# Benchtop RF plasma cleaner

**Who needs it, and why**
- Research and small production labs clean organic films off wafers, optics and small parts, and make them wettable, before bonding or coating.
- They want a low-pressure plasma cleaner that stands on an ordinary bench and that any lab member can run.

**Samples**
- One 200 mm wafer lying flat, or parts up to 120 mm tall; 1.5 kg in all.
- A clear view of the glow, at least 70 mm across.

**Process**
- RF at 13.56 MHz (ISM band), adjustable up to 250 W.
- Reflected power under 10% with air, oxygen, nitrogen or argon.
- Two gases connected at once, by 6 mm hose at 0.1 to 0.2 MPa.
- With the lab's own 1.1 L/s rotary vane pump: 40 Pa within 2 minutes, and no more than 40 Pa with 20 mL/min of one gas.
- Runs of 30 minutes at full power, from cold, in a room of 25 °C.

**Fits into**
- At most 700 wide, 520 deep and 650 mm high, door shut, fittings included, hoses and cables not.
- At most 80 kg without the pump.
- Pump line: KF16 at the rear. The pump (400 W) plugs into the cleaner by an IEC 60320 sheet F outlet.
- Mains: 220 V, 50/60 Hz, IEC C14 inlet; at most 1,000 W including the pump.
- No cooling water and no compressed air on the bench.

**Safety and use**
- The door shuts with one hand.
- No RF with the door open or without vacuum.
- IEC 61010-1 and CISPR 11.
- Everything inside withstands oxygen plasma.

**Business**
- 100 units a year.
- Manufacturing cost at most €6,000 without the pump.

---

## What the vacuum and the wafer demand

The wafer sets the width: 200 mm, plus 2 mm of play and an 8 mm guide on each side, makes 220. A chamber 220 × 220 × 240 mm inside holds 11.6 L. Pumping it from 100,000 to 40 Pa takes 11.6 / 1.1 × ln 2,500 = 83 s, before pipe losses.

The atmosphere is the main load. The door's seal encloses 57,300 mm², so the air presses with 0.101 × 57,300 = 5.8 kN. That is far more than a hand latch gives, and it is free.

At 40 Pa the pump carries 1.1 × 40 = 44 Pa·L/s, or 26 mL/min of gas at room pressure.

## Where everything stands

| Choice | Taken | Alternative | Why the alternative loses |
|---|---|---|---|
| Generator | under the chamber | beside it | lying flat, flange 266 + generator 394 + frame 60 = 720 mm wide; the limit is 700 |
| Chamber | folded and welded plate | milled from an aluminium block | a 35 kg block, about 31 kg of it chips |
| Door support | yoke with a second pivot | plain hinge | the hinge fixes the gap on its own side, so the seal's two sides don't close alike |
| RF stage | class C | linear, about 50% efficient | 250 W of RF takes 500 W, or 556 from the mains at 90% supply efficiency; with 400 for the pump and 60 for the controls that makes 1,016 W, over the limit |
| Matching | two knobs | motors and a controller | two drives and their electronics add cost, against the €6,000 aim |
| Pump valve | solenoid | pneumatic | there is no compressed air |

The chamber sits upper left on a deck, with the touch panel and flowmeters to its right. The generator slides out through a rear hatch. A welded frame of 30 × 30 × 2 tube carries the lot.

## A door that the air closes

The yoke hangs on the hinge post; the door hangs in the yoke on pivots 170 mm further right, on the seal's centre line. It swivels 5.1° each way, so the left and right sides of the seal close alike. Two pairs of magnets hold it with about 20 N until the pump takes over.

The door is 20 mm aluminium, about 4.5 kg with its glass; in steel the body alone would weigh about 11 kg. Its weight puts 45 × 170 / 310 = 25 N sideways on each hinge bush, which 8 mm pins carry easily.

A 5 mm cord lies in a dovetail 4 mm deep, so it is squeezed 20% when the metal faces meet. The pivots don't correct a forward or backward lean. The chamber therefore stands on four M16 × 1 levelling screws and is set to the door at assembly.

The window is quartz, 8 mm thick, on a PTFE cushion with a 97 mm bore. Its stress is 1.19 × 0.101 × (48.5 / 8)² = 4.4 MPa, against the 7 MPa I allow. A conductive film over it and contact springs beside the door's seal keep the RF inside.

The air also keeps the hot chamber shut. RF runs only under vacuum, and all valves close by springs, so the door holds even in a power cut. After a run the controller lets in half an atmosphere, which cools the electrode faster than vacuum does, and the rest only when the electrode is safe to touch; after a power cut it counts the wait afresh. Until then 0.05 × 57,300 = 2.9 kN press on the door, and to pull it open by its handle would take 2.9 × 120 / 232 = 1.5 kN.

A metal front would be as hot as the door. The cover is therefore 2 mm laminate, on plastic spacers 15 mm in front of the door and 6 mm in front of the viewport ring. About as much heat leaves its front as crosses the air behind it, so with the door at 80 °C it settles near 25 + 55 / 2 = 53 °C. The bow handle is plastic, and its screws are sunk.

## The chamber and its line

Sides, roof and floor are 5 mm stainless, the rear wall 6. As a clamped square plate, a 5 mm wall sees 0.308 × 0.101 × (220 / 5)² = 60 MPa, a little more along the 240 side. At 3 mm it would be about 170 MPa, too near the metal's yield.

The tray runs on milled racks at three heights. From the lowest, 138 mm are free up to the electrode, and 135 to its screw heads. The electrode hangs on 50 mm ceramic posts.

The pump line has a 16 mm bore; only the sieve at the chamber's port, which keeps chips out of the valve, narrows it, to 19 holes of 2.5 mm or 93 mm². The ring round the valve's poppet has 224 mm², against the pipe's 201. The solenoid pulls 220 N; the spring resists with 172 N when open. A welded bellows lets the chamber move while it is levelled.

## Making and matching 300 W

The stage draws 48 V × 7.9 A = 379 W for 300 W of RF. The other 79 W go into a finned sink with its own fan.

The chamber's impedance changes with gas and pressure, so the match has two air capacitors. Each has 24 gaps of 1.2 mm with 1,670 mm² of overlap: 8.85 × 24 × 1.67 / 1.2 = 296 pF, plus strays. The 6:1 drives and the 18:33 gears spread half a turn of the vanes over 5.5 turns of the knob. The gears are plastic, since the rotor shafts are live.

## Keeping RF off

The door switch holds the main contactor, so an open door takes the mains off the generator. Door switch, vacuum gauge contact and chamber thermostat also lie in series with the relay that enables RF.

## How a hundred a year are made

At this volume tooling doesn't pay: a €15,000 casting tool for the door would add €150 to each one in the first year. Sheet parts are laser cut and folded with standard tools, and precise parts are milled or turned from stock.

| Pieces | Material | Process | What it asks of the shape |
|---|---|---|---|
| Frame | mild steel S235 | saw, drill, weld, powder coat | mitres; hinge bores reamed in one jig after welding |
| Covers, floor, runners | steel DC01 | laser, bend, powder coat | one thickness, straight folds |
| Deck, electrics plate | galvanised DX51D | laser, bend | no coating needed |
| Chamber shells, wall, flange | stainless 304 | laser, bend, mill, TIG weld | sealing face skimmed after welding |
| Tray; electrode | 304; aluminium 5052 | laser, bend; laser | flat perforated sheet |
| Door, yoke, lugs, tray racks | aluminium 6061 | mill | seal face and groove in one set-up |
| Viewport ring, knobs | aluminium 6061 | turn | round bodies |
| Capacitor vanes | aluminium 5052 | laser, tumble | no burrs, which would draw arcs |
| Capacitor cheeks, door cover | G10 laminate | mill | flat plates |
| Generator's straps and coils | copper, silvered | laser and bend; wind | smooth surfaces, as RF runs in the skin |
| Heat sink | aluminium 6063 | sawn extrusion | constant section |

Bought are the rotameters with their needle valves, door handle, ball drives, solenoids, gauge, touch panel, controller, power supplies, fans, KF fittings, seals and RF connectors.

## Order of assembly

1. Weld the frame, ream the hinge bores and coat it; fit floor and deck.
2. Weld the chamber, machine its face and leak test it. Fit racks, feedthrough, electrode and valve line on the bench, then set it on the deck.
3. Fit the electrics plate, then the front panel with its instruments.
4. Slide in the tray and hang the glazed door. Level and slide the chamber until the seal touches all round, then screw it down.
5. Build and test the generator on a dummy load; slide it in from behind.
6. Fit RF lead, looms, rear panel, manifold and hoses. Test, then close the covers.

## Check against the brief

| Target | Verdict |
|---|---|
| 700 × 520 × 650 mm | met: 604 × 506 × 582, from door handle to gas unions and over the screw heads |
| 80 kg | 60 to 70 kg by estimate; to be weighed |
| 200 mm wafer, 120 mm parts | met: 204 between the guides, 135 high on the lowest level |
| 1.5 kg | met: the tray is rated at 2 kg, which even on a 50 mm strip of it make 20 × 188 / 4 / (50 × 0.75 × 2² / 6) = 38 MPa between the rails, against a yield of about 205; pulled right out, its load lies in front of the rails, so it tilts by about 4° until its rear catches under the guides |
| View of 70 mm | met: 80 |
| 13.56 MHz, 250 W | designed for 300 W; to be tested |
| Reflected under 10% | to be tested with each gas, and with lab members new to the two knobs, since any of them must be able to run it |
| Two gases, 6 mm hose, 0.1 to 0.2 MPa | two 6 mm unions are there; that flowmeters and gas valves bear 0.2 MPa isn't shown, and their makers must confirm it before release, with the pressure at which the flow marks hold |
| 40 Pa in 2 min | 83 s without pipe losses; to be tested |
| 40 Pa at 20 mL/min | 26 mL/min calculated at the pump; to be tested |
| 30 min at full power | to be tested |
| KF16, C14, sheet F | met |
| 1,000 W | met: at 300 W of RF and full control load, the sum is (379 + 9 for its fan) / 0.9 + 400 + 60 = 891 W |
| No water or compressed air | met |
| One-hand door | met: a push on the handle, without a latch; the air keeps the hot chamber shut |
| No RF when open or unpumped | met by the interlocks; to be proved on each unit |
| IEC 61010-1, CISPR 11 | to be tested, with the points under Heat; the door is held with 2.9 kN while the electrode is hot, and has an insulating handle and cover |
| Oxygen plasma | materials chosen for it: stainless, aluminium, nickel-plated copper, quartz, ceramic and FKM, nothing painted inside; the seals' life is to be tested |
| €6,000 | open, as it is not costed: parts and hours must be priced before release; folded sheet, manual matching and bought instruments serve it |

The trade-offs I accept, and under Heat and Levelling what must be settled before release:

- **Duty:** air cooling limits long work. After the first 40 to 60 minutes I expect full power only about 60% of the time, and less in a hot room.
- **Gas mixtures:** the flowmeters start at 10 and 16 mL/min. Both at their lowest marks already make 26, the pump's limit at 40 Pa, so a mixture can hardly be varied there.
- **Heat:** the electrode is uncooled and may reach about 250 °C. It stores 240 J/K and loses about 0.3 W/K in half an atmosphere, so cooling to 55 °C between walls at 40 °C takes 240 / 0.3 × ln(210 / 15) = 2,100 s: some 35 minutes' wait after a long run at full power. The door's edge, the window and the heads of the cover's four steel screws stay uncovered and get hot to the touch; a hot-surface sign on the cover, which the model doesn't have yet, must warn of them. The Pirani gauge reads half an atmosphere only roughly, so the first venting must be timed, and start only from vacuum. Before release, that time must be set from measured filling and the wait from measured cooling, and the safety test must take in these bare parts and a controller that fails and vents too early. Only the controller holds the vent valve back, so the valve's lead also needs a safety timer of its own, which lets only the first, timed filling through until the wait is over; it isn't in the model yet.
- **Levelling:** the seal depends on careful setting of the chamber at assembly. How much lean the magnets' 20 N can still close must be measured, and set as the limit for that work.

design.py (build123d, millimetres) builds the pieces and their assembly, and ends with product, the parts list, where each made piece names the folder of its shop programs. Its other words: bodies: what moves as one, the first standing still; joins: how the copies of a body hold; joints: a tree, each at 0 in the pose drawn; after: joints that move first; stops: copies that meet at the end of a range; couples: gears, screws, belts and cables; followers: pushed along until they touch; springs: their two ends; order: each copy with the way it comes from, and how far; show: about six seconds of the product at work; carries: the load of its use; yearly: how many are made in a year; spec: the ratings, loads, sizes and flows of such a product; drives: what moves each axis; tools: tool points with their payload; unit: two parts of one bought reducer or screw; harnesses: wires and cables with their ends, holds and runs, cut to length; tolerances: datums, sizes and fits that matter, by piece. Part 1 of 7:

FILE: design.py
"""Benchtop RF plasma cleaner: 13.56 MHz, 300 W, 11.6 L box chamber, two gases. The pump stands apart."""

from functools import cache
from math import acos, asin, cos, degrees, hypot, pi, radians, sin, sqrt, tan

from build123d import *


UP, DOWN, FRONT, BACK, LEFT, RIGHT = (0, 0, 1), (0, 0, -1), (0, -1, 0), (0, 1, 0), (-1, 0, 0), (1, 0, 0)
ORIGIN, CENTRE, BOTH = (0, 0, 0), [(0, 0)], (-1, 1)

# Fasteners, by thread
M2, M3, M4, M5, M6 = 2, 3, 4, 5, 6
CLEAR = {M2: 2.4, M3: 3.4, M4: 4.5, M5: 5.5, M6: 6.6}
LOOSE = {M3: 3.8, M4: 5, M5: 6}  # where a bend or a weld lies between the holes
SET_SLOT = 8  # for an M4 screw, where the welded frame lies between the holes
CAP_HEAD = {M2: (3.8, 1.5), M3: (5.5, 2.5), M4: (7, 3), M5: (8.5, 4)}  # diameter, key
NUT = {M4: (7, 3.2), M5: (8, 4.7)}  # across flats, height
THIN_NUT = {M6: (10, 3), 8: (13, 4), 12: (18, 6)}
WASHER = {M3: (3.2, 7, 0.5), M6: (6.4, 12, 1.6)}
WAVE_WASHER, WAVE_GAP = (8.4, 16, 0.5), 0.7  # spring and lock washers are drawn flat
TOOTHED_WASHER, HEAVY_WASHER, CONICAL_WASHER, WIDE_WASHER = (5.3, 10, 1), (4.3, 12, 1.6), (3.2, 7, 0.6), (5.5, 18, 2)
STUD_L, STUD_FLANGE, STUD_HOLE = 10, (5.5, 0.8), 6.6  # weld stud M4, ISO 13918 PT; the hole clears its flange and seam
GRUB_L, PIN_SCREW_L = 5, 6  # set screws: M3 on the flats of spindles, M4 in the necks of pins
CLINCH = {M3: (4.2, 6.3, 1.5), M4: (5.4, 7.9, 2), M5: (6.4, 8.7, 2)}  # hole, body, height
RIVET_NUT = {M4: (6, 8), M5: (7, 9)}  # hole, and length as set; drawn without its flush rim and its bulge
FAN_HOLE, FAN_SCREW, FAN_PITCH = 4.3, (5, 12), 1.6  # the screws cut their own thread in a fan's frame
PITCH, FINE = {M2: 0.4, M3: 0.5, M4: 0.7, M5: 0.8, M6: 1}, 1  # coarse threads, and the pitch of all larger ones
TAP_DEPTH, SHORT_TAP = 10, 8  # of blind holes, where the wall has room and where it is thin

# Edges and clearances
EDGE, LEAD_IN, CHAMFER, CORNER_R, CUT_OUT_R = 0.3, 0.5, 1, 3, 1
PLAY, SLIP, EASY, PRESS = 0.05, 0.1, 0.2, 0.04  # on the diameter
PANEL_PLAY, SHEET_GAP = 0.3, 0.5  # round a unit in its cut-out, and between sheets
ANODISED, HARD_ANODISED = 0.01, 0.04  # thickness of the coats; half of it grows outward

# Frame and panels
WIDTH, DEPTH, HEIGHT, FOOT_H = 600, 400, 560, 20
TUBE, TUBE_R = 30, 2
TUBE_WALL, BREATHER = 2, 3.3
TOP_Z, MID_Z, SILL_Z, MID_Y = FOOT_H + HEIGHT, FOOT_H + HEIGHT / 2, FOOT_H + TUBE, DEPTH / 2
POST_X, POST_L = (WIDTH - TUBE) / 2, HEIGHT - TUBE
POST_Z = SILL_Z + POST_L / 2
OPEN_W, OPEN_D, OPEN_H = WIDTH - 2 * TUBE, DEPTH - 2 * TUBE, HEIGHT - 2 * TUBE
FOOT_X, FOOT_Y, FOOT_TOP_D, FOOT_TIP_D = 275, 17, 34, 22
SHEET, PANEL_GAP = 1.5, 1
PANEL_LIP, LEDGE_W, LEDGE_T, LEDGE_L, TOP_LEDGE_L = 12, 20, 4, 460, 328
LEDGE_HOLES = (-200, 0, 200)
LEDGE_X, LEDGE_Y = (OPEN_W - LEDGE_W) / 2, (OPEN_D - LEDGE_W) / 2
TOP_SCREW_X, TOP_SCREW_Y = 255, 155
SLOT_L, SLOT_W, SLOT_PITCH, SLOT_STEP = 40, 4, 9, 46  # air slots
SIDE_VENTS = [((0, -150), 5, 8), ((0, 160), 5, 5)]  # middle, columns, rows
FLOOR_D, FLOOR_Z, FLOOR_VENT = 368, SILL_Z + SHEET, ((-60, -100), 4, 8)
FLOOR_SCREW_X, FLOOR_SCREW_Y = (-245, 0, 245), 22
RUNNER_X, RUNNER_W, RUNNER_H, RUNNER_FOOT, RUNNER_L = 186, 24, 20, 16, 336
ANGLE, ANGLE_T, ANGLE_Z = 25, 4, 225
DECK_W, DECK_D, DECK_T, DECK_LIP = 530, 290, 2, 20
DECK_Z, DECK_SCREW_X, DECK_SCREW_Y = ANGLE_Z + DECK_T, 255, 120
STIFFENER_L, STIFFENER_W, STIFFENER_H, NUT_ROOM = 466, 40, 20, 12  # under the chamber's feet, so that a push on the door does not rock it

# Door and yoke; heights count from the chamber's axis
CHAMBER_X, CHAMBER_Z = -115, 382
HINGE_X, HINGE_Y = -POST_X, -TUBE / 2
REACH = CHAMBER_X - HINGE_X
DOOR, DOOR_R, DOOR_BEVEL, DOOR_T, PIVOT_DEPTH, LUG_W = 280, 9, 8, 20, 10, 20
LUG_L, LUG_T, LUG_FLOOR, LUG_R, LUG_ROOM, LUG_BUSH = 52, 6.5, 3, 4, 0.5, (10, 12)  # the lugs' tongues and eyes
LUG_SCREWS, LUG_SINK, LUG_TAP = (32, 44), 2.5, 7  # from the door's edge, inside the seal's line
LUG_PLAY, LUG_BAND = 0.15, 0.03  # between lug and pocket once both are coated; each of their four flanks is held to that band
LUG_FIT = LUG_PLAY + ANODISED + HARD_ANODISED
FACE, FACE_T, FACE_GAP, FACE_SCREWS = DOOR - 2 * CHAMFER, 2, 15, (240, 224)  # the gap keeps the door's heat from the face plate
HANDLE, HANDLE_T, HANDLE_W, HANDLE_FOOT, HANDLE_X = (120, 40), 14, 20, 5, 112  # length and height; the foot is what its screws clamp
FACE_RELIEF, FACE_TAP = 2, 9  # the relief gives the screws a length to stretch
DOOR_Y = HINGE_Y + PIVOT_DEPTH  # the sealing plane
RING_D, RING_BORE, RING_T, RING_CIRCLE, APERTURE = 150, 89, 9, 130, 80
HEAD_ROOM, RING_SINK = 8, 4.2  # counterbore for an M4 cap screw
WINDOW_D, WINDOW_T, CUSHION_T, FILM_T, WINDOW_SEAL = 105, 8, 0.5, 0.2, (88, 3)  # the atmosphere presses the quartz on the cushion, never on metal
WINDOW_PAD, PAD_H = (99, 3), 2.3  # a soft ring, in line with the cushion: it takes up the quartz's tolerance, and presses the screen on the viewport ring
POCKET_D, POCKET_H, CUSHION_BORE = WINDOW_D + 1, CUSHION_T + WINDOW_T + PAD_H + FILM_T, 97
SEAL, SEAL_R, SEAL_CORD, GROOVE_H, GROOVE_MOUTH, GROOVE_FLOOR, GROOVE_ENTRY = 240, 20, 5, 4, 4.4, 7.8, 10
GROOVE_ANGLE, GROOVE_LIP_R = 60, 1  # the dovetail's flanks and rounded lips
MAGNET, MAGNET_SEAT = (10, 3), (10.1, 3.2)  # two pairs draw the door onto its seal with 20 N, against the 3 N of its switch
YOKE_T, YOKE_LEFT, YOKE_RIGHT, YOKE_FILLET, ARM_Z = 20, -9, 10, 7, 147
YOKE_TIP, PIVOT_TOP = REACH + LUG_W / 2, 160
ARM_OUTER = [(YOKE_LEFT, 156), (94, 166), (YOKE_TIP, PIVOT_TOP)]
ARM_INNER = [(145, ARM_Z), (94, 148), (YOKE_RIGHT, 142)]
BLOCK_Z, BLOCK_H = 163, 16
SHANK_D, SHANK_L, SHANK_BORE, SHANK_Z = 12, 20, 22, BLOCK_Z + BLOCK_H / 2  # each block plugs into a reamed bore of the post, and turns there until the pins are in line
LOCK_Y, LOCK_HOLE, LOCK_L, LOCK_TIP, NOTCH_DEPTH, NOTCH_DRAW = 12, 7, 10, 1.5, 2.5, 0.5  # an M6 cone point then bears on the far flank of its notch, and draws it tight
INSERT, INSERT_L, PLUG_WELD, PLUG_WELD_Z = 25, 30, 10, -9  # solid steel is plug welded into the post behind each block
INSERT_AT = ((TUBE - INSERT) / 2 - TUBE_WALL, TUBE_WALL + INSERT / 2)
PIN_D, PIN_L, PIN_NECK, PIN_NECK_Z = 8, 30, (7, 5), 7
PIN_HEAD, PIN_SEAT, PIN_PULLER = (15, 2), 16, (4, 5)
SCREW_PIN_D, SCREW_PIN_THREAD, SCREW_PIN_HEAD, SPANNER_HOLE, SPANNER_PITCH = 20, 5, 7, 3, 12  # the upper pin's thread takes hold before its pilot meets the spring
BUSH_D, BUSH_L = 11, 14
HINGE_BEARING, PIVOT_BEARING, BEARING_SEAT, END_PLAY = (16, 5), (19, 7), 4, 0.4  # F8-16M and F8-19M
YOKE_END = BLOCK_Z + BEARING_SEAT - HINGE_BEARING[1]
HINGE_WASHER_T, HINGE_SPRING = 2.5, (9, 15, 2.5)  # 135 N on acetal: 0.2 N m holds the door on a slope of 1.3 degrees
LIMIT_X, LIMIT_Y, LIMIT_D, LIMIT_L, LIMIT_SEAT, LIMIT_HOLE, LIMIT_SUNK = -25, 3, 5, 22, 12, 9.5, 4  # swivel limit, behind the upper arm's edge
SWIVEL = degrees(asin((LIMIT_HOLE - LIMIT_D) / 2 / hypot(LIMIT_X, LIMIT_Y)))
DOOR_OPEN = 225 - degrees(asin((YOKE_T / 2 + TUBE_R) / hypot(TUBE / 2 - TUBE_R, TUBE / 2 + TUBE_R))) + degrees(asin(TUBE_R / hypot(TUBE / 2, TUBE_R)))

# Chamber; port places count from its axis
BOX, BOX_D, BOX_R, WALL, REAR_T = 220, 240, 8, 5, 6
FLANGE, FLANGE_R, FLANGE_T, REGISTER, REGISTER_PLAY, WELD_GAP = 266, 6, 15, 5, 1, 0.2  # the folded shells have that play on each side in the register
GASKET, GASKET_GROOVE, GASKET_PITCH = (2.8, 200), (3.2, 204, 1.8), 257  # a spiral spring on each side of the seal stands 0.6 proud, and earths the door by its bare rim
SHELL_Y, BOX_END = DOOR_Y + FLANGE_T - REGISTER, DOOR_Y + BOX_D
SHELL_L, PORT_Y, ROOF_Z = BOX_END - SHELL_Y, BOX_END + REAR_T, CHAMBER_Z + BOX / 2
PUMP_PORT, GAUGE_PORT, VENT_PORT, RF_PORT, DOOR_SWITCH = (0, -96), (-70, 8), (70, 8), (0, 76), (124, 124)
BOSS_D, BOSS_H, BOSS_SPIGOT, GAS_BORE, PORT_DEPTH = 16, 14, 10, 2.5, 6.5  # M5 gas ports
SADDLE_W, SADDLE_FOOT, SADDLE_T, SADDLE_L, SADDLE_SCREW_X, SADDLE_Y = 210, 32, 4, 30, 125, (85, 215)  # the screws stand beside the chamber, free from above
LEVELLER_D, LEVELLER_L, LEVELLER_KEY, SADDLE_GAP = 16, 13, 10, 5  # four hollow screws set the chamber plumb, 3 up or down at 1 a turn
SETTING = (LEVELLER_KEY - M5) / 2  # it slides so far each way about the screws that clamp them, and has that room in the front panel
SADDLE_H = CHAMBER_Z - BOX / 2 - WALL - DECK_Z - SADDLE_GAP
TRAY, TRAY_T, TRAY_Z, TRAY_END, TRAY_HOLE, HOLE_PITCH, TRAY_HOLES = 214, 2, 300, 226, 2.5, 10, 19
TRAY_GRIP, TRAY_GRIP_H, TRAY_HOLES_Y, TRAY_STROKE = 80, 12, 2, 150
RACK_T, RACK_STUDS, RACK_STUD_Z, TRAY_PLAY = 2, 140, 20, 2  # a rack hangs on two studs of each side wall; the tray has that play on each side
RAIL_W, RAIL_T, RAIL_L, RAIL_STEP, TRAY_LEVELS = 16, 4, 210, 35, 3
KEEPER_W, KEEPER_T, KEEPER_L, KEEPER_GAP, STOP_T, STOP_L, RAMP = 8, 3, 140, 5.5, 2, 8, 4  # the tray is lifted over the stops with 1.5 to spare; stops and keepers have ramps
STOP_RELIEF, WING_R = 4, 2  # the cutter runs out in the rail, so that a stop's face is square
TRAY_W, TRAY_WINGS = BOX - 2 * (KEEPER_W + TRAY_PLAY), BOX - 2 * (RACK_T + TRAY_PLAY)  # the wings at its rear run under the keepers, and meet the stops
TRAY_Y = TRAY_END - TRAY / 2
RAIL_Z, STOP_Y, RAILS = TRAY_Z - TRAY_T, RAIL_L / 2 - STOP_L, [k * RAIL_STEP for k in range(TRAY_LEVELS)]
WING_L = 2 * STOP_Y - TRAY_STROKE
ELECTRODE, ELECTRODE_R, ELECTRODE_T, ELECTRODE_Y, ELECTRODE_HOLE, ELECTRODE_HOLES = 190, 10, 3, 115, 4, 15
INSULATOR_D, INSULATOR_L, INSULATOR_PITCH, INSULATOR_TAP, WELD_ROOM, VENT_D, VENT_Z = 16, 50, 168, 12, (8, 1.2), 1.5, 11
HANGER, HANGER_HEAD, HANGER_THREAD, HANGER_SLOT = (7, 5), (11, 2.7), 7, (10, 8)  # the electrode lies on shoulder screws, and grows 0.6 along each slot when hot
ELECTRODE_PLAY = HANGER[1] - WELD_ROOM[1] - ELECTRODE_T
ELECTRODE_Z, LEAD_W, LEAD_SCREW_Y = ROOF_Z - INSULATOR_L - ELECTRODE_PLAY, 16, 200

# RF feedthrough
RF_BOSS_D, RF_BOSS_H, RF_SPIGOT, RF_BORE, RF_CIRCLE, RF_SEAL = 62, 14, 30, 20, 53, (22, 2.5)
SLEEVE_D, SLEEVE_L, SLEEVE_HEAD_D, SLEEVE_HEAD_H = RF_BORE - 0.3, 30, 32, 8
ROD_D, ROD_PLAY, ROD_THREAD, ROD_COLLAR, ROD_TAIL, ROD_SEAL = 6, 0.2, 10, (16, 4), 32, (6, 2)
ROD_TIP, ROD_FLATS, TAIL_D, ROD_SPRING = -SLEEVE_HEAD_H - SLEEVE_L - ROD_THREAD, 14, 7, (6.2, 12.5, 1.6)  # two disc springs keep 450 N on the collar, hot or cold
SOCKET_D, SOCKET_L, SOCKET_GRIP = 4.5, 9, 0.05  # the sprung contact in the rod's tail
CAN_D, CAN_H, CAN_BORE, CAN_END, CAN_FLANGE, CAN_TAP, JACK_TAP = 44, 44, 26, 8, 5, 9, 5.5
CAN_ROOM = 0.15  # over the insulator's head: its seal is squeezed 18% until the vacuum seats it
JACK_THREAD, JACK_PITCH, JACK_FLANGE, JACK_FLANGE_T, JACK_SCREWS = 29, 1.5, 32, 4, 24.7  # 7-16 jack, IEC 61169-4: it bears 3.8 kV peak, and the unlit chamber asks 3.1 at most
JACK_NECK, JACK_L, JACK_PIN, JACK_HOLE = 9, 21, 3, 18
PLUG_NUT, PLUG_BODY, PLUG_AXIS, PLUG_TAIL = (32, 11), 20, 41, 32  # right-angle plugs: the nut's flats and where it begins
RF_Y = PORT_Y + RF_BOSS_H
LEAD_Y = RF_Y - SLEEVE_L - ROD_SPRING[2] - THIN_NUT[ROD_D][1]

# Vacuum line: ISO 2861 KF16
KF_D, KF_RIM, KF_RECESS, KF_RECESS_H, KF_TUBE, KF_BORE, KF_WEB, KF_LEG, KF_TAPER = 30, 3, 17.2, 2.5, 20, 16, 3.9, 40, 15
KF_RISE = sin(radians(KF_TAPER)) / cos(radians(KF_TAPER))
STUB_L, STUB_SPIGOT, BULKHEAD_L, BULKHEAD_D, BULKHEAD_T, BULKHEAD_CIRCLE, BULKHEAD_HOLE = 20, 19, 75, 54, 5, 44, 33
SIEVE_T, SIEVE_HOLE, SIEVE_RINGS = 0.5, 2.5, [(0, 1), (6, 6), (12, 12)]  # circle and number of holes
VALVE_D, VALVE_BORE, VALVE_FOOT, VALVE_SEAT, VALVE_TOP, VALVE_CIRCLE, VALVE_LIFT = 50, 31, -18, -12, 22, 43, 5  # the ring round the poppet is as wide a way as the pipe
BONNET_T, BONNET_BORE, BONNET_SPIGOT, BONNET_SEAL = 10, 15, 4, (VALVE_BORE, 2)
POPPET_D, POPPET_T, STEM_D, STEM_L, STEM_THREAD, POPPET_SEAL = 26, 6, 8, 16, (5, 8), (18, 2)
SPRING_D, SPRING_WIRE, SPRING_COILS, SPRING_FREE = 24, 2.5, 4, 39  # 129 N as fitted: 80 squeeze the seal to the metal stop, and 1 bar from the pump's side lifts with 33
SPRING_L = VALVE_TOP - BONNET_SPIGOT - VALVE_SEAT - POPPET_T
POPPET_GROOVE, SPRING_PILOT, POPPET_TAP = (22.8, 1.6), (18.5, POPPET_T + 2), 11
RETAINER_LIP, RETAINER_ROOT, RETAINER_SPIGOT = 19.2, 16.8, (10, 2)  # its cone closes the seal's groove to a mouth of 1.8
SOLENOID_NOSE, SOLENOID_SEAL, SOLENOID_L, GAUGE_L, SWITCH_THREAD, SWITCH_L = 28, (28, 1.5), 70, 80, 8, 40
NOSE_L, NOSE_SEAT, SOLENOID_NECK = 6, 8, 35
ARMATURE_D, ARMATURE_L, ARMATURE_NECK = 22, 45, (14, 15)  # its pole pulls 220 N at 1.2 T, and saturates at 340 N
SOLENOID_D, ECONOMISER, SOLENOID_LEADS = 60, (36, 30), 18  # its coil, its box, and the pitch of its mains and control leads
VALVE_Y, PUMP_Z = PORT_Y + STUB_L + KF_WEB + KF_LEG, CHAMBER_Z + PUMP_PORT[1]
PUMP_X, BULKHEAD_Y = CHAMBER_X + 2 * KF_LEG + KF_WEB, VALVE_Y + KF_LEG + KF_WEB
BULKHEAD_WALL = DEPTH - SHEET - BULKHEAD_Y
NIPPLE_L, BELLOWS_D, BELLOWS_BORE, BELLOWS_PLY, BELLOWS_FOLDS, BELLOWS_FREE, BELLOWS_STROKE = 12, 30, 17, 0.1, 30, 36, 3  # it follows the chamber as that is set to the door
LIP_RIM, LIP_ROOT, LIP_RELIEF = 0.4, 2, 2.5  # both ends' lips thin out toward the bellows' seam, so that lip and diaphragms melt together
BELLOWS_L = BULKHEAD_WALL - BULKHEAD_T - LIP_RELIEF - LIP_ROOT - NIPPLE_L

# Instruments in the front panel
CONSOLE_X, SCREEN_Z, SCREEN, SCREEN_GLASS, SCREEN_SCREWS = 145, 450, (188, 120), (154, 86), (120, 134)
BUTTON_Z, BUTTON_D, BUTTON_HOLE, BUTTON_STROKE = 330, 28, 22, 2
SCREEN_D, BUTTON_L, BUTTON_TABS = 34, 39, 8
METER_X, METER_Y, METER_Z = [CONSOLE_X + 60 * s for s in BOTH], -1, 255
METER_W, METER_H, METER_FOOT = 26, 103, -13
METER_D = 32
TICKS, TICK_Z, TICK_PITCH, TICK_L = 13, 16, 4, (8, 4)
TICK_W, TICK_DEPTH = 1, 0.3
GLASS_Y, GLASS_Z, GLASS_BORE, FLOAT_D = 10, (17, 70), (4.05, 4.15), 4  # the tapered tube: 10 to 100 mL/min with a glass float, 16 to 160 with a sapphire one
RETURN, RETURN_D, INLET_Z, SEAT_Y, SEAT_D = (4, 17.5), 3, 26, 21, 2  # the ports stand a spanner's room apart
GLASS_FOOT, HEAD_SPACE, HEAD_SPACE_Y, GLASS_TOP = 14, (15, 3), 15, 82
GLAND_HEAD = (18, 5)
GLAND_D, GLAND_L, GLAND_BORE = 12, 9, 7
NEEDLE_THREAD, NEEDLE_PITCH, NEEDLE_LIFT, NEEDLE_STEM, NEEDLE_FLAT, NEEDLE_SEAL = 5, 0.5, 2, 4, 6, (4.6, 1.5)
POINT_TIP, POINT_L = 1.4, 2.8
PISTON, PISTON_GROOVE = (3, 8), 2  # from and to, behind the flowmeter's front
GAS_KNOB, GAS_KNOB_BEVEL, GAS_KNOB_Y, GAS_KNOB_BORE = (15, 11), 2, 7, 8
FLOAT_Z = GLASS_Z[0] + sqrt(FLOAT_D**2 - GAS_BORE**2) / 2
FLOAT_RISE = GLASS_TOP - FLOAT_D / 2 - FLOAT_Z
BRACKET_W, BRACKET_Z, BRACKET_FOOT, BRACKET_SCREWS, BRACKET_STUDS, BRACKET_SLOT = 32, 60, 20, 30, 56, 14
BAY, BAY_R, BAY_Z, BAY_Y = (373, 110), 9, 135, 20  # the generator's opening

# Gas manifold: gas 1, gas 2 and vent in a row
MANIFOLD, MANIFOLD_X, MANIFOLD_Y, MANIFOLD_SCREWS, STATIONS = (110, 32, 30), CONSOLE_X, 180, [(-49, 9), (49, -9)], (-32, 0, 32)
PILOT_THREAD, PILOT_SEAT, PILOT_LIFT, PILOT_SEAL, FEED_Z, GALLERY_Z = 14, 17, 1.5, (14, 1.5), 20, 9
PILOT_DEPTH, CRATER, FEED_D, GALLERY_D, GALLERY_L, GALLERY_PLUG = 8.5, (4.5, 1), 3, 5, 57, M6
PLUNGER_D, PILOT_TIP, TIP_SQUEEZE = 8, (6, 2), 0.2  # spring and gas press the tip onto its seat
PLUNGER_Z = PILOT_SEAT - TIP_SQUEEZE
FITTING_L, ELBOW_H, UNION_THREAD, UNION_L, UNION_Z, PLUNGER_L, PILOT_LEAD = 18, 11, 12, 24, 269, 30, (22, 20)

# Electrics plate and rear panel
PLATE_X, PLATE_D, PLATE_FOOT, PLATE_FOOT_SCREW, PLATE_SCREWS, STAY_Z = 30, 260, -22, -14, 230, 556
PLATE_FOOT_Y, PLATE_NOTCH = (120, 315), (28, 40)  # the notches clear the chamber's feet
DIN_Y, DIN_L, DIN_Z, DIN_SCREWS, DUCT_Z, MOUTH_Z = 185, 220, (343, 504), 190, (265, 420), 22
END_STOP, BREAKER, CONTACTOR, TERMINAL = (8, 44, 34, 0), (36, 82, 74, 2), (24, 82, 66, 4), (6, 48, 44, 1)  # width, height, depth, poles
CONTROLLER, CONTROL_SUPPLY, RELAY = (120, 90, 62, 20), (53, 90, 58, 6), (24, 80, 62, 4)
JUMPER_POLES, JUMPER_BAR, JUMPER_PIN = 6, 5, (2, 10)  # one comb for 24 V and one for 0 V
TERMINALS, EARTH_TERMINALS = 2 * JUMPER_POLES, 4
DUCT_W, DUCT_H, DUCT_SLOT, DUCT_PITCH, RISER_Y, RISER_Z = 25, 38, 8, 12.5, 315, 380
MOUNT, MOUNT_H, LOOM_Y, LOOM_TIES, CORD_Z, CORD_TIES = 12.5, 3.5, 334, (165, 100, -5, -150), 237, (10, -80)  # tie mounts on the deck and on its lip
HOSE_TIES, RF_TIE, VALVE_TIE, DECK_POST_AT = [(x, y) for y in (270, 140) for x in (80, 210)], 165, -190, (-222, 332)
GUIDE_X, GUIDE_Y, GUIDE_Z, GUIDE_SCREWS, TIE_EYE = (-6, 11), (285, 348), (324, 470), [(292, 372), (292, 445)], 5  # the line bracket: its edge and its ties, then its extent
RF_LEAD_D, REAR_POSTS = 9.9, [(175, 380), (90, 445)]  # RG-393, and the posts that keep it off the fan
GUIDED = {"RF lead": (458, RF_LEAD_D, 0), "Chamber gas": (385, 6, -45), "Vent": (343, 6, -30)}  # height, diameter and slope of each line on it
DATA_JACK, SCREEN_DATA_AT, SCREEN_POWER_AT, CONTROLLER_DATA_AT, FAN_LEAD = (11.9, 6.8), (30, 30), (-50, -30), (-20, 0), 0.3
FAN, FAN_AT, FAN_SCREWS, FAN_T, GUARD_T = 120, (165, 460), 105, 25, 3
CHAMBER_FAN_AT = (-100, 470)  # it blows room air on the feedthrough and over the chamber
FAN_SLOTS, HATCH_SLOTS = (2, 17, 44, 6), (2, 13, 37, 6)  # columns, rows, length and pitch
INLET_AT, OUTLET_AT, EARTH_AT, SOCKET_HOLE, SOCKET_SCREWS = (205, 345), (135, 345), (232, 305), (28, 32), 40
SOCKET_TABS, TAB_L, INLET_D, OUTLET_D, RING_LUG = [(-7, -3), (7, -3), (0, 6)], 8, 42, 22, 0.8
EARTH_TAB_L, FRAME_TAB_Y, PANEL_TAB_X, PANEL_TAB_Z, SIDE_TAB_Y = 10, 110, 190, 528, 70  # each coated panel is earthed to the frame by a lead between two tabs
HATCH_TAB_Z, LEDGE_TAB_Z, FLOOR_TAB_AT, SILL_TAB_X = 95, 140, (-240, 130), -279
HATCH, HATCH_HOLE, HATCH_AT, HATCH_SCREWS, HATCH_R = (442, 160), (404, 138), (0, 137), (424, 120), 4  # the generator slides out through it

# RF generator
CASE_W, CASE_D, CASE_H, CASE_T, CASE_LIP, CASE_EAR, CASE_TONGUE = 390, 325, 128, 2, 16, 24, 17
CASE_Z, CASE_END = FLOOR_Z + RUNNER_H, BAY_Y + CASE_D
CASE_FLOOR, LID_Z = CASE_Z + CASE_T, CASE_Z + CASE_H - CASE_T
CASE_AT = (0, BAY_Y + CASE_D / 2, CASE_Z)
EAR_SCREW_Y, EAR_SCREW_Z, LID_SCREW_X, LID_SCREW_Y = 15, (92, 178), 185, (90, 200, 310)
CASE_SCREWS, CASE_VENTS = [(RUNNER_X * s, CASE_END + 10) for s in BOTH], [((-125, 90), 1, 10), ((-30, 90), 2, 10)]
WALL_VENT, LID_VENT = ((100, 115), 2, 6, 30), ((118, 290), 3, 6, 30)  # part of the fan's air passes the capacitors, and leaves over the coil
ROCKER_AT, ROCKER_HOLE, DISPLAY_AT, DISPLAY, DISPLAY_GLASS = (-130, 134), (22, 28), (-72, 122), (66, 39), (62, 35)
KEY_X, KEY_Z, KEY, KEY_PLAY, KEY_STROKE = (-12, 5, 25, 45), (138, 108), (12, 12), 0.8, 0.5
KEYS = [(x, KEY_Z[0]) for x in KEY_X[:2]] + [(x, KEY_Z[1]) for x in KEY_X]
KNOB_Z, POWER_X, TUNE_X, LOAD_X = 137, 36, 88, 132
POWER_KNOB, DIMPLE_AT, DIMPLE_R, DIMPLE_H = (31, 12), (-7.5, 6.5), 6, 1.2
KNOB_Y, KNOB_BORE, KNOB_SCREW, DIALS = BAY_Y - 0.7, 9.5, 6, [(LOAD_X, KNOB_Z), (TUNE_X, KNOB_Z)]
MATCH_SKIRT, MATCH_KNOB, KNOB_CAP, FLUTES, FLUTE_D, FLUTE_L, FLUTE_CIRCLE, POINTER_L, POINTER_R = (28, 2.5), (20, 12), (16, 1), 8, 4, 6.5, 22.4, 2.4, 13
ENCODER_HOLE, DIAL_HOLE, SKIRT_BOSS, SKIRT_SCREWS, SKIRT_SINK = 8, 21, (18, 2.5), 13, (4.3, 2.2)  # each skirt is screwed to its reducer's slow flange, under the knob
REDUCTION, REDUCER_D, REDUCER_FLANGE_T, REDUCER_HUB, REDUCER_BORE, REDUCER_GRUB = 6, 22, 3, (14, 11), 9.5, 4  # a ball drive behind each match knob
REDUCER_JOURNAL, REDUCER_RACE = 10, (9, 3)  # its balls are left off
REDUCER_LUGS, REDUCER_LUG, REDUCER_HOLE = 32, (8, 1), 4.5  # it finds its place on the spindle before its screws are tightened
DIAL_TICKS, DIAL_SWEEP, DIAL_R, DIAL_TICK_L, TUNE_POINTER = 11, 330, 16.5, 3, 90
CONTROL_BOARD, CONTROL_AT, CONTROL_GAP, BOARD_T, BOARD_HOLE = (176, 70), (-26, 124), 10, 1.6, 3.2
CONTROL_HOLES = [(x, z) for x in (-83, -2, 83) for z in (-30, 30)] + [(41, z) for z in (-30, 30)]
CONTROL_Y = BAY_Y + CASE_T + CONTROL_GAP
REDUCER_FACE, REDUCER_END = CONTROL_Y - KNOB_Y - SKIRT_BOSS[1], -REDUCER_LUG[1] - REDUCER_HUB[1]
WALL_X, WALL_Y, WALL_LIP, WALL_SCREW, WALL_SCREW_Z, GROMMET_AT, GROMMET_HOLE = 40, 46, 20, 12, (100, 170), (164, 126), 10  # the partition
WALL_NOTCH, SPINDLE_HOLE, BOARD_R, FIN_GAP = 5, 9, 2, 1
SINK, SINK_AT, SINK_BASE, FINS, FIN_T, FIN_PITCH, SINK_LEG, SINK_SCREWS = (120, 150, 45), (-90, 235), 8, 10, 2.5, 9.5, 8, (112, 120)
AMP_BOARD, AMP_HOLES, AMP_GAP, TRANSISTOR_AT, TRANSISTOR_HOLE = (110, 140), (96, 128), 5, (0, 10), 8
TRANSISTOR_LEADS, LEAD_PITCH, LEAD_HOLE = 19.7, 5.45, 1.5  # TO-247
DISPLAY_PINS, ENCODER_LUGS, LUG_HOLE = 60, 11.2, (2.5, 2)
TANK_D, TANK_WIRE, TANK_PITCH, TANK_TURNS, TANK_LEG, TANK_RISE, TANK_HOLE, TANK_AT = 15, 2, 3.2, 3.5, 15, 12, 2.3, (22, -19.5)  # 160 nH
FILTER_BOARD, FILTER_AT, FILTER_HOLES, FILTER_POST = (56, 140), (6, 235), (46, 130), 12
AMP_JACK, FILTER_JACK = (47, -12), 62
SMA_BASE, SMA_D, SMA_H, SMA_MOUTH, SMA_PIN = (7, 2), 6.35, 9.5, (4.6, 1.9), (0.9, 4.6)  # SMA jack, IEC 61169-15
SMA_LEGS, SMA_LEG, SMA_TAIL, SMA_HOLES = 5.08, (1, 3.8), 1.27, (1.7, 1.5)
SUPPLY, SUPPLY_AT, SUPPLY_SCREWS, SUPPLY_SHELF = (232, 81, 31), (186, 125), (200, 50), 17
BLOWER, BLOWER_T, BLOWER_AT, BLOWER_SCREWS, BLOWER_HOLE, BLOWER_LEAD_AT = 80, 38, (-90, 117), 71.5, 76, (-80, 176)
SHROUD_W, SHROUD_H, SHROUD_T, SHROUD_FOOT = 100, 85, 1, 14  # it leads the air into the fins
SHROUD_D, INTAKE = CASE_END - CASE_T - SINK_AT[1] - SINK[1] / 2 - SHEET_GAP, (81, 96, 20)  # a foam frame between hatch and fan lets it draw room air only
CASE_INLET_AT, CASE_EARTH_AT, REMOTE_AT, REMOTE_HOLE, REMOTE_SCREWS = (-135, 176), (-176, 176), (-15, 165), (19.9, 11.3), 25  # D-sub shell E, IEC 60807-3
BOND_AT, CHAMBER_BOND = (-176, 135), (-95, -45)  # the ends of the earth lead from generator to chamber
CASE_TIES, WALL_TIES, FLOOR_TIE, ROCKER_L, ROCKER_TABS = [(235, 180), (135, 180)], [(130, 165), (250, 165)], (-20, 144), 26, (11, 12)
TIE_POST, TIE_POST_AT, POST_TIE = (10, 50), (-89, 105), 42

# Interlocks besides door and vacuum: a thermostat on the chamber, one on the heat sink, and a switch under the generator's lid
THERMOSTAT, THERMOSTAT_STUD, THERMOSTAT_TABS, WELD_BUSH = (16, 12), 6, 9, (12, 7)
CHAMBER_THERMOSTAT, SINK_THERMOSTAT = (25, CHAMBER_Z - 20), (-10, SINK[2] - SINK_BASE / 2)  # the first sits behind the flange, out of the fan's draught, and follows the door's heat
LID_SWITCH, LID_SWITCH_HOLES, LID_SWITCH_TABS, LID_PLUNGER = (28, 16, 10.3), [(-11.1, 5.15), (11.1, -5.15)], 8, (8, 3, 4)  # V3 pattern; the plunger's place, diameter and depth
LEVER_W, LEVER_T, LEVER_TIP, LEVER_RISE = 4.3, 0.5, 3, (1.5, 3.5)  # the lid holds the lever 2 past its switching point
LID_SWITCH_AT = (135, LID_Z - LEVER_RISE[1] - LID_SWITCH[1] / 2)

# Matching network: two like air capacitors of 20 to 310 pF. Series arm: tune, and a coil that has 2.26 microhenry between its walls, 2.4 with its straps.
# They cancel up to 160 ohms (the unlit chamber behind its lead: 112 to 146), with 2.2 kV peak at most across tune.
# Shunt arm: 330 pF beside load and 0.32 microhenry in series, together as 350 to 1440 pF, which match 1.3 to 15 ohms.
VANES, VANE_T, VANE_GAP, ROTOR_R, HUB_R, RELIEF_R = 12, 0.8, 1.2, 35, 7, 10
SPACER_L = VANE_T + 2 * VANE_GAP
VANE_PITCH = VANE_T + SPACER_L
STATOR_W, STATOR_TOP, STATOR_FOOT, TIE_X, TIE_Z, TIE_L, TIE_HOLE, TIE_SPACER_D = 76, -2, -36, 31, -29, 95, 4.2, 8
CHEEK_T, CHEEK_TOP, CHEEK_SCREWS, CHEEK_BUSH = 8, 16, 40, 10
MODULE, PINION_TEETH, WHEEL_TEETH, PRESSURE_ANGLE, BACKLASH = 0.8, 18, 33, 20, 0.04  # the dial's 330 degrees are the rotor's half turn, and 5.5 turns of the knob
GEAR_CENTRES, GEAR_RATIO = MODULE * (PINION_TEETH + WHEEL_TEETH) / 2, PINION_TEETH / WHEEL_TEETH
ROTOR_Z, ROTOR_SWEEP = KNOB_Z + GEAR_CENTRES, DIAL_SWEEP * GEAR_RATIO
WHEEL_W, WHEEL_GAP, WHEEL_HUB, WHEEL_GRUB = 6, 1, (22, 7), 8  # both gears insulate, and keep the live shaft from the spindle
PINION_W, PINION_GAP, PINION_HUB, PINION_BORE, SPINDLE_GAP = 7.5, 0.5, (12, 14), 9.5, 1
ROTOR_STOP, ROTOR_STOP_R, ROTOR_STOP_OUT, STOP_TRACK = (2.5, 10), 8.5, 3.5, 3  # a pin in the cheek runs in an arc of the wheel
SPINDLE_D, SEAT_DIA, SEAT_FLAT, COLLAR_D, SPINDLE_Y, SHAFT_FLAT, FLAT_L = 6, 8, 3.2, 12, 10.5, 0.5, 7
SHAFT_NOSE, PINION_L = WHEEL_GAP + WHEEL_W + WHEEL_HUB[1], PINION_W + PINION_HUB[1]
WHEEL_SCREW_Z, PINION_SCREW_Z = -WHEEL_W - WHEEL_HUB[1] / 2, PINION_BORE - PINION_L - SPINDLE_GAP - FLAT_L / 2
SPINDLE_FRONT, SPINDLE_END = CONTROL_Y - REDUCER_END - REDUCER_GRUB - FLAT_L / 2, PINION_SCREW_Z + FLAT_L / 2 - PINION_GAP - CHEEK_T
SPAN = 2 * NUT[M4][1] + (VANES + 1) * VANE_PITCH
FIRST_ROTOR = NUT[M4][1] + VANE_PITCH / 2
ROTOR_SPRING = (6.4, 12, 2)  # it works from 1 to 3 high, and so takes up the stack's tolerance
SHOULDER = SPAN - ROTOR_SPRING[2] - WASHER[M6][2]
CAPACITORS = [(LOAD_X, 84), (TUNE_X, 186)]  # axis, and the front cheek's inner face
WIPER_W, WIPER_T, WIPER_SCREWS, WIPER_END, WIPER_STEP, WIPER_RISE = 14, 0.5, (-20, -28), 5, -12, 4
WIPER_FREE = 3  # degrees by which the arm is overbent: 9 N on the shaft's end
STRAP_W, STRAP_T, STRAP_Z, DOORKNOB, DOORKNOB_AT, FEED_Y = 12, 1, 98.5, (20, 20), (LOAD_X + TIE_X, 178), 162
STRAP_TRIM = 2  # the strap ends short of the wiper's crank
WIPER_BACK, TIE_BACK = SPAN + CHEEK_T + WIPER_T, SPAN + CHEEK_T + NUT[M4][1]
COIL_D, COIL_TUBE, COIL_WALL, COIL_PITCH, COIL_TURNS, COIL_LEG, COIL_X, COIL_Y, COIL_Z, COIL_HOLE = 52, 6, 1, 8, 11.5, 42, 72, 304, 137, 6.2
OUTPUT_X = COIL_X + COIL_TURNS * COIL_PITCH
OUTPUT_AT, PILLAR_AT, OUTPUT_Y = (OUTPUT_X, 110), (OUTPUT_X, 315), 338
LOAD_COIL_D, LOAD_WIRE, LOAD_PITCH, LOAD_TURNS, LOAD_LEG, LOAD_COIL_Y, LOAD_COIL_Z, LOAD_HOLE = 28, 4, 6, 3.5, 25, 180, 120, 4.2
LOAD_END, EARTH_WEB, EARTH_REACH = (LOAD_X + LOAD_TURNS * LOAD_PITCH, LOAD_COIL_Y + LOAD_COIL_D / 2), 9, 20  # the coil's earthed leg, and its strap
EARTH_STRAP_AT = (LOAD_END[0], LOAD_END[1] + EARTH_REACH)


# ---------------------------------------------------------------- drawing aids
def facing(point, way=UP, across=None):
    """A plane through point that looks along way; on upright planes y points up."""
    return Plane(point, across or {BACK: LEFT, RIGHT: BACK, LEFT: FRONT}.get(way, RIGHT), way)


def at(x, y, z, way=UP, across=None):
    return Location(facing((x, y, z), way, across))


def level(z):
    return Plane.XY.offset(z)


def corners(w, h, middle=(0, 0)):
    return [(middle[0] + i * w / 2, middle[1] + j * h / 2) for i in BOTH for j in BOTH]


def pair(w, middle=(0, 0)):
    return [(middle[0] + i * w / 2, middle[1]) for i in BOTH]


def bolt_circle(d, count, start=0):
    return [(d / 2 * cos(a), d / 2 * sin(a)) for a in (radians(start + 360 * k / count) for k in range(count))]


def grid(step_x, step_y, columns, rows, middle=(0, 0)):
    return [(middle[0] + (i - (columns - 1) / 2) * step_x, middle[1] + (j - (rows - 1) / 2) * step_y) for i in range(columns) for j in range(rows)]


def discs(d, places=CENTRE):
    with BuildSketch() as sketch:
        with Locations(*places):
            Circle(d / 2)
    return sketch.sketch


def oblongs(w, h, places=CENTRE, r=0):
    with BuildSketch() as sketch:
        with Locations(*places):
            RectangleRounded(w, h, r) if r else Rectangle(w, h)
    return sketch.sketch


def slots(length, width, places=CENTRE, angle=0):
    with BuildSketch() as sketch:
        with Locations(*places):
            SlotOverall(length, width, rotation=angle)
    return sketch.sketch


def air_slots(middle, columns, rows, length=SLOT_L, pitch=SLOT_PITCH):
    return slots(length, SLOT_W, grid(length + SLOT_STEP - SLOT_L, pitch, columns, rows, middle))


def perforated(sketch, d, places):
    return Face(sketch.face().outer_wire(), [Wire.make_circle(d / 2, Plane((x, y, 0))) for x, y in places])


def hexagon(flats):
    with BuildSketch() as sketch:
        RegularPolygon(flats / 2, 6, major_radius=False)
    return sketch.sketch


def outline(points):
    with BuildSketch() as sketch:
        Polygon(*points, align=None)
    return sketch.sketch


def half_section(*points):
    """The half section of a round piece about z, from (diameter, z) points."""
    return Plane.XZ * outline([(d / 2, z) for d, z in points])


def folded(points, t, r=None):
    """The section of a sheet with square bends of inside radius r; the metal lies left of the line through points."""
    line = [Vector(p) for p in points]
    lefts = [Vector(a.Y - b.Y, b.X - a.X).normalized() * t for a, b in zip(line, line[1:])]
    shifts = [lefts[0], *(a + b for a, b in zip(lefts, lefts[1:])), lefts[-1]]
    other = [p + s for p, s in zip(line, shifts)]
    with BuildSketch() as sketch:
        Polygon(*[(p.X, p.Y) for p in line + other[::-1]], align=None)
        for k in range(1, len(line) - 1):
            inner, outer = (other[k], line[k]) if lefts[k - 1].cross(lefts[k]).Z > 0 else (line[k], other[k])
            fillet(sketch.vertices().sort_by_distance(inner)[0], r or t)
            fillet(sketch.vertices().sort_by_distance(outer)[0], (r or t) + t)
    return sketch.sketch


def pierce(sketch, plane=Plane.XY):
    """Cuts the sketch right through the piece that is being built."""
    extrude(plane * sketch, WIDTH, both=True, mode=Mode.SUBTRACT)


def sink(sketch, plane, depth):
    """Cuts the sketch from the plane down into the piece that is being built."""
    extrude(plane * sketch, -depth, mode=Mode.SUBTRACT)


def seal_groove(seal):
    """Outside diameter and depth of the face groove for an O-ring (bore, cord): 24% squeeze, 77% fill."""
    return round(seal[0] + 2.7 * seal[1], 1), round(0.76 * seal[1], 2)


def seal_rise(seal):
    """How far the middle of that O-ring lies under the face."""
    return seal_groove(seal)[1] / 2


def stud(d, pitch, tip, shoulder):
    """The (diameter, z) points of a thread, from its chamfered tip to the relief at its shoulder."""
    root, flank, relief, way = d - 1.4 * pitch, 0.7 * pitch, max(1, 1.5 * pitch), 1 if shoulder > tip else -1
    return [(root, tip), (d, tip + way * flank), (d, shoulder - way * (relief + flank)), (root, shoulder - way * relief), (root, shoulder)]


def kf_flange(z, way):
    """The (diameter, z) points of a KF16 flange whose face lies at z and looks along way, from the bore round to the tube."""
    steps = [(KF_BORE, KF_RECESS_H), (KF_RECESS, KF_RECESS_H), (KF_RECESS, 0), (KF_D, 0), (KF_D, KF_RIM), (KF_TUBE, KF_RIM + (KF_D - KF_TUBE) / 2 * KF_RISE)]
    return [(d, z - way * depth) for d, depth in steps]


# Hole patterns that two pieces share
RING_SCREWS, VALVE_SCREWS, TIES = bolt_circle(RING_CIRCLE, 5, -90), bolt_circle(VALVE_CIRCLE, 4, 45), pair(2 * TIE_X, (0, TIE_Z))
BULKHEAD_SCREWS, CAN_SCREWS = bolt_circle(BULKHEAD_CIRCLE, 4, 45), bolt_circle(RF_CIRCLE, 4)
JACK_HOLES, POST_PLACES = corners(JACK_SCREWS, JACK_SCREWS), corners(INSULATOR_PITCH, INSULATOR_PITCH)
PLATE_NUTS, STAY_SCREWS = [(PLATE_X + PLATE_FOOT_SCREW, y) for y in PLATE_FOOT_Y], pair(PLATE_SCREWS, (MID_Y, STAY_Z))
MANIFOLD_NUTS = [(MANIFOLD_X + x, MANIFOLD_Y + y) for x, y in MANIFOLD_SCREWS]
SOCKET_NUTS = pair(SOCKET_SCREWS, INLET_AT) + pair(SOCKET_SCREWS, OUTLET_AT)
DECK_NUTS = PLATE_NUTS + MANIFOLD_NUTS
SADDLE_SCREWS = [p for y in SADDLE_Y for p in pair(2 * SADDLE_SCREW_X, (CHAMBER_X, y))]
HATCH_NUTS = corners(*HATCH_SCREWS, HATCH_AT)
RAIL_SCREWS = [p for z in DIN_Z for p in pair(DIN_SCREWS, (DIN_Y, z))]
DUCT_SCREWS = [p for z in DUCT_Z for p in pair(DIN_SCREWS, (DIN_Y, z))] + [(RISER_Y, RISER_Z + DIN_SCREWS / 2 * s) for s in BOTH]
EAR_SCREWS = [(y, z) for y in (BAY_Y + EAR_SCREW_Y, CASE_END - EAR_SCREW_Y) for z in EAR_SCREW_Z]
LID_SCREWS = [(LID_SCREW_X * s, y) for s in BOTH for y in LID_SCREW_Y]
LID_SWITCH_NUTS = [(LID_SWITCH_AT[0] - u, LID_SWITCH_AT[1] + v) for u, v in LID_SWITCH_HOLES]
METER_PORTS, GAS_INLETS = [(0, 0), (0, INLET_Z)], [(x, UNION_Z) for x in METER_X]
METER_SCREWS = [(0, BRACKET_Z + BRACKET_SCREWS / 2 * s) for s in BOTH]
LUG_HOLES = [(0, -y) for y in LUG_SCREWS]
HANDLE_SCREWS = [(HANDLE_X, (HANDLE[0] - HANDLE_T) / 2 * s) for s in BOTH]
POST_BORES = [CHAMBER_Z - POST_Z + SHANK_Z * s for s in BOTH]
RACK_HOLES = pair(RACK_STUDS, (0, RACK_STUD_Z))
TOOLING_HOLES = [p for p in corners(2 * DOOR_SWITCH[0], 2 * DOOR_SWITCH[1]) if p != DOOR_SWITCH]  # hold the chamber's flange on the mill
MAGNETS = [(DOOR_SWITCH[0] * s, -DOOR_SWITCH[1] * s) for s in BOTH]
SINK_FEET, FLUTE_PLACES = corners(*SINK_SCREWS, SINK_AT), bolt_circle(FLUTE_CIRCLE, FLUTES, 180 / FLUTES)
LEAD_HOLES = grid(LEAD_PITCH, 0, 3, 1, (TRANSISTOR_AT[0], TRANSISTOR_AT[1] - TRANSISTOR_LEADS))
TANK_LEGS = [(TANK_AT[0], TANK_AT[1] - TANK_D / 2), (TANK_AT[0] + TANK_TURNS * TANK_PITCH, TANK_AT[1] + TANK_D / 2)]
CHEEK_FEET = [p for x, y in CAPACITORS for p in corners(CHEEK_SCREWS, SPAN + CHEEK_T, (x, y + SPAN / 2))]


# ---------------------------------------------------------------- standard parts
@cache
def make_sleeve(bore, d, length):
    with BuildPart() as part:
        extrude(discs(d), length)
        pierce(discs(bore))
    return part.part


@cache
def make_rod(d, length):
    with BuildPart() as part:
        extrude(discs(d), length)
        chamfer(part.edges().filter_by(GeomType.CIRCLE), d / 10)
    return part.part


@cache
def make_cap_screw(d, length):
    head, key = CAP_HEAD[d]
    with BuildPart() as part:
        revolve(half_section((0, -length), (0.8 * d, -length), (d, d / 10 - length), (d, 0), (head, 0), (head, 0.9 * d), (0.9 * head, d), (0, d)))
        sink(hexagon(key), level(d), 0.55 * d)
    return part.part

@cache
def make_button_screw(d, length):
    with BuildPart() as part:
        with BuildSketch(Plane.XZ):
            with BuildLine():
                Polyline((0.4 * d, 0.55 * d), (0, 0.55 * d), (0, -length), (0.4 * d, -length), (d / 2, d / 10 - length), (d / 2, 0), (0.95 * d, 0), (0.95 * d, 0.08 * d))
                RadiusArc((0.4 * d, 0.55 * d), (0.95 * d, 0.08 * d), d)
            make_face()
        revolve()
        sink(hexagon(0.64 * d), level(0.55 * d), 0.35 * d)
    return part.part


@cache
def make_hex_screw(d, length, flats, height):
    with BuildPart() as part:
        extrude(hexagon(flats), height)
        revolve(half_section((0, -length), (0.8 * d, -length), (d, d / 10 - length), (d, 0), (0, 0)))
    return part.part


@cache
def make_set_screw(d, length):
    with BuildPart() as part:
        revolve(half_section((0, -length), (0.76 * d, -length), (d, 0.12 * d - length), (d, 0), (0, 0)))
        sink(hexagon(d / 2), Plane.XY, 0.4 * length)
    return part.part


@cache
def make_nut(d, flats, height):
    with BuildPart() as part:
        extrude(hexagon(flats), height)
        revolve(half_section((d, 0), (flats, 0), (1.2 * flats, flats / 16), (1.2 * flats, height - flats / 16), (flats, height), (d, height)), mode=Mode.INTERSECT)
    return part.part


@cache
def make_clinch_nut(d):
    hole, body, height = CLINCH[d]
    with BuildPart() as part:
        revolve(half_section((d, -0.9), (hole, -0.9), (hole, 0), (body, 0), (body, height), (d, height)))
    return part.part


@cache
def make_o_ring(bore, cord):
    with BuildPart() as part:
        Torus((bore + cord) / 2, cord / 2)  # round, as before it is squeezed
    return part.part


@cache
def make_disc(d, t):
    with BuildPart() as part:
        extrude(discs(d), t)
    return part.part


@cache
def make_pane(w, h, t):
    with BuildPart() as part:
        extrude(oblongs(w, h), -t)
    return part.part


# ---------------------------------------------------------------- frame
def tube(length, mitres=()):
    """Square tube along x; +y is the inside of the frame, and the ends named in mitres are cut at 45 degrees."""
    with BuildPart() as part:
        with BuildSketch(Plane.YZ):
            RectangleRounded(TUBE, TUBE, TUBE_R)
            Rectangle(TUBE - 2 * TUBE_WALL, TUBE - 2 * TUBE_WALL, mode=Mode.SUBTRACT)
        extrude(amount=length / 2, both=True)
        for end in mitres:
            pierce(outline([(end * (length / 2 + 1), -TUBE / 2 - 1), (end * (length / 2 + 1), TUBE / 2 + 1), (end * (length / 2 - TUBE - 1), TUBE / 2 + 1)]))
        sink(discs(BREATHER), facing((0, TUBE / 2, 0), BACK), TUBE_WALL)
    return part.part


@cache
def make_base_rail():
    with BuildPart() as part:
        add(tube(WIDTH, BOTH))
        sink(discs(RIVET_NUT[M4][0], [(x, FLOOR_SCREW_Y - TUBE / 2) for x in FLOOR_SCREW_X]), level(TUBE / 2), TUBE_WALL)
        sink(discs(RIVET_NUT[M5][0], pair(2 * FOOT_X, (0, FOOT_Y - TUBE / 2))), level(TUBE_WALL - TUBE / 2), TUBE_WALL)
    return part.part


@cache
def make_side_rail():
    return tube(DEPTH, BOTH)


@cache
def make_cross_rail():
    return tube(OPEN_W)


@cache
def make_post():
    return tube(POST_L, (1,))


@cache
def make_hinge_post():
    """-y is the cabinet's front, and +z its left side."""
    with BuildPart() as part:
        add(make_post())
        sink(discs(SHANK_D, [(x, 0) for x in POST_BORES]), Plane.XZ.offset(TUBE / 2), TUBE_WALL)
        sink(discs(LOCK_HOLE, [(x, LOCK_Y - TUBE / 2) for x in POST_BORES]), level(TUBE / 2), TUBE_WALL)
        sink(discs(PLUG_WELD, [(x + PLUG_WELD_Z, 0) for x in POST_BORES]), Plane.XY, TUBE / 2)
    return part.part


@cache
def make_hinge_insert():
    """The origin lies on the bore's axis, in the post's front."""
    with BuildPart() as part:
        extrude(oblongs(INSERT, INSERT, [INSERT_AT]), INSERT_L / 2, both=True)
        sink(discs(SHANK_D), Plane.XZ, SHANK_BORE)
        sink(discs(M6), facing((-TUBE / 2, LOCK_Y, 0), LEFT), TUBE / 2)
    return part.part


def flat_bar(length, hole, places):
    with BuildPart() as part:
        extrude(oblongs(LEDGE_W, length), -LEDGE_T)
        pierce(discs(hole, places))
    return part.part


@cache
def make_ledge():
    return flat_bar(LEDGE_L, M4, [(0, z) for z in LEDGE_HOLES])


@cache
def make_front_ledge():
    return flat_bar(LEDGE_L, STUD_HOLE, [(0, z) for z in LEDGE_HOLES])


@cache
def make_top_ledge():
    return flat_bar(TOP_LEDGE_L, M3, [(TOP_SCREW_X - LEDGE_X, TOP_SCREW_Y * s) for s in BOTH])


@cache
def make_stay():
    return flat_bar(OPEN_D, M4, [(0, PLATE_SCREWS / 2 * s) for s in BOTH])


@cache
def make_deck_angle():
    with BuildPart() as part:
        section = outline([(0, 0), (0, -ANGLE), (ANGLE_T, -ANGLE), (ANGLE_T, -ANGLE_T), (ANGLE, -ANGLE_T), (ANGLE, 0)])
        extrude(Plane.XZ * section, (DEPTH - TUBE) / 2, both=True)
        pierce(discs(M4, [(OPEN_W / 2 - DECK_SCREW_X, DECK_SCREW_Y * s) for s in BOTH]))
    return part.part
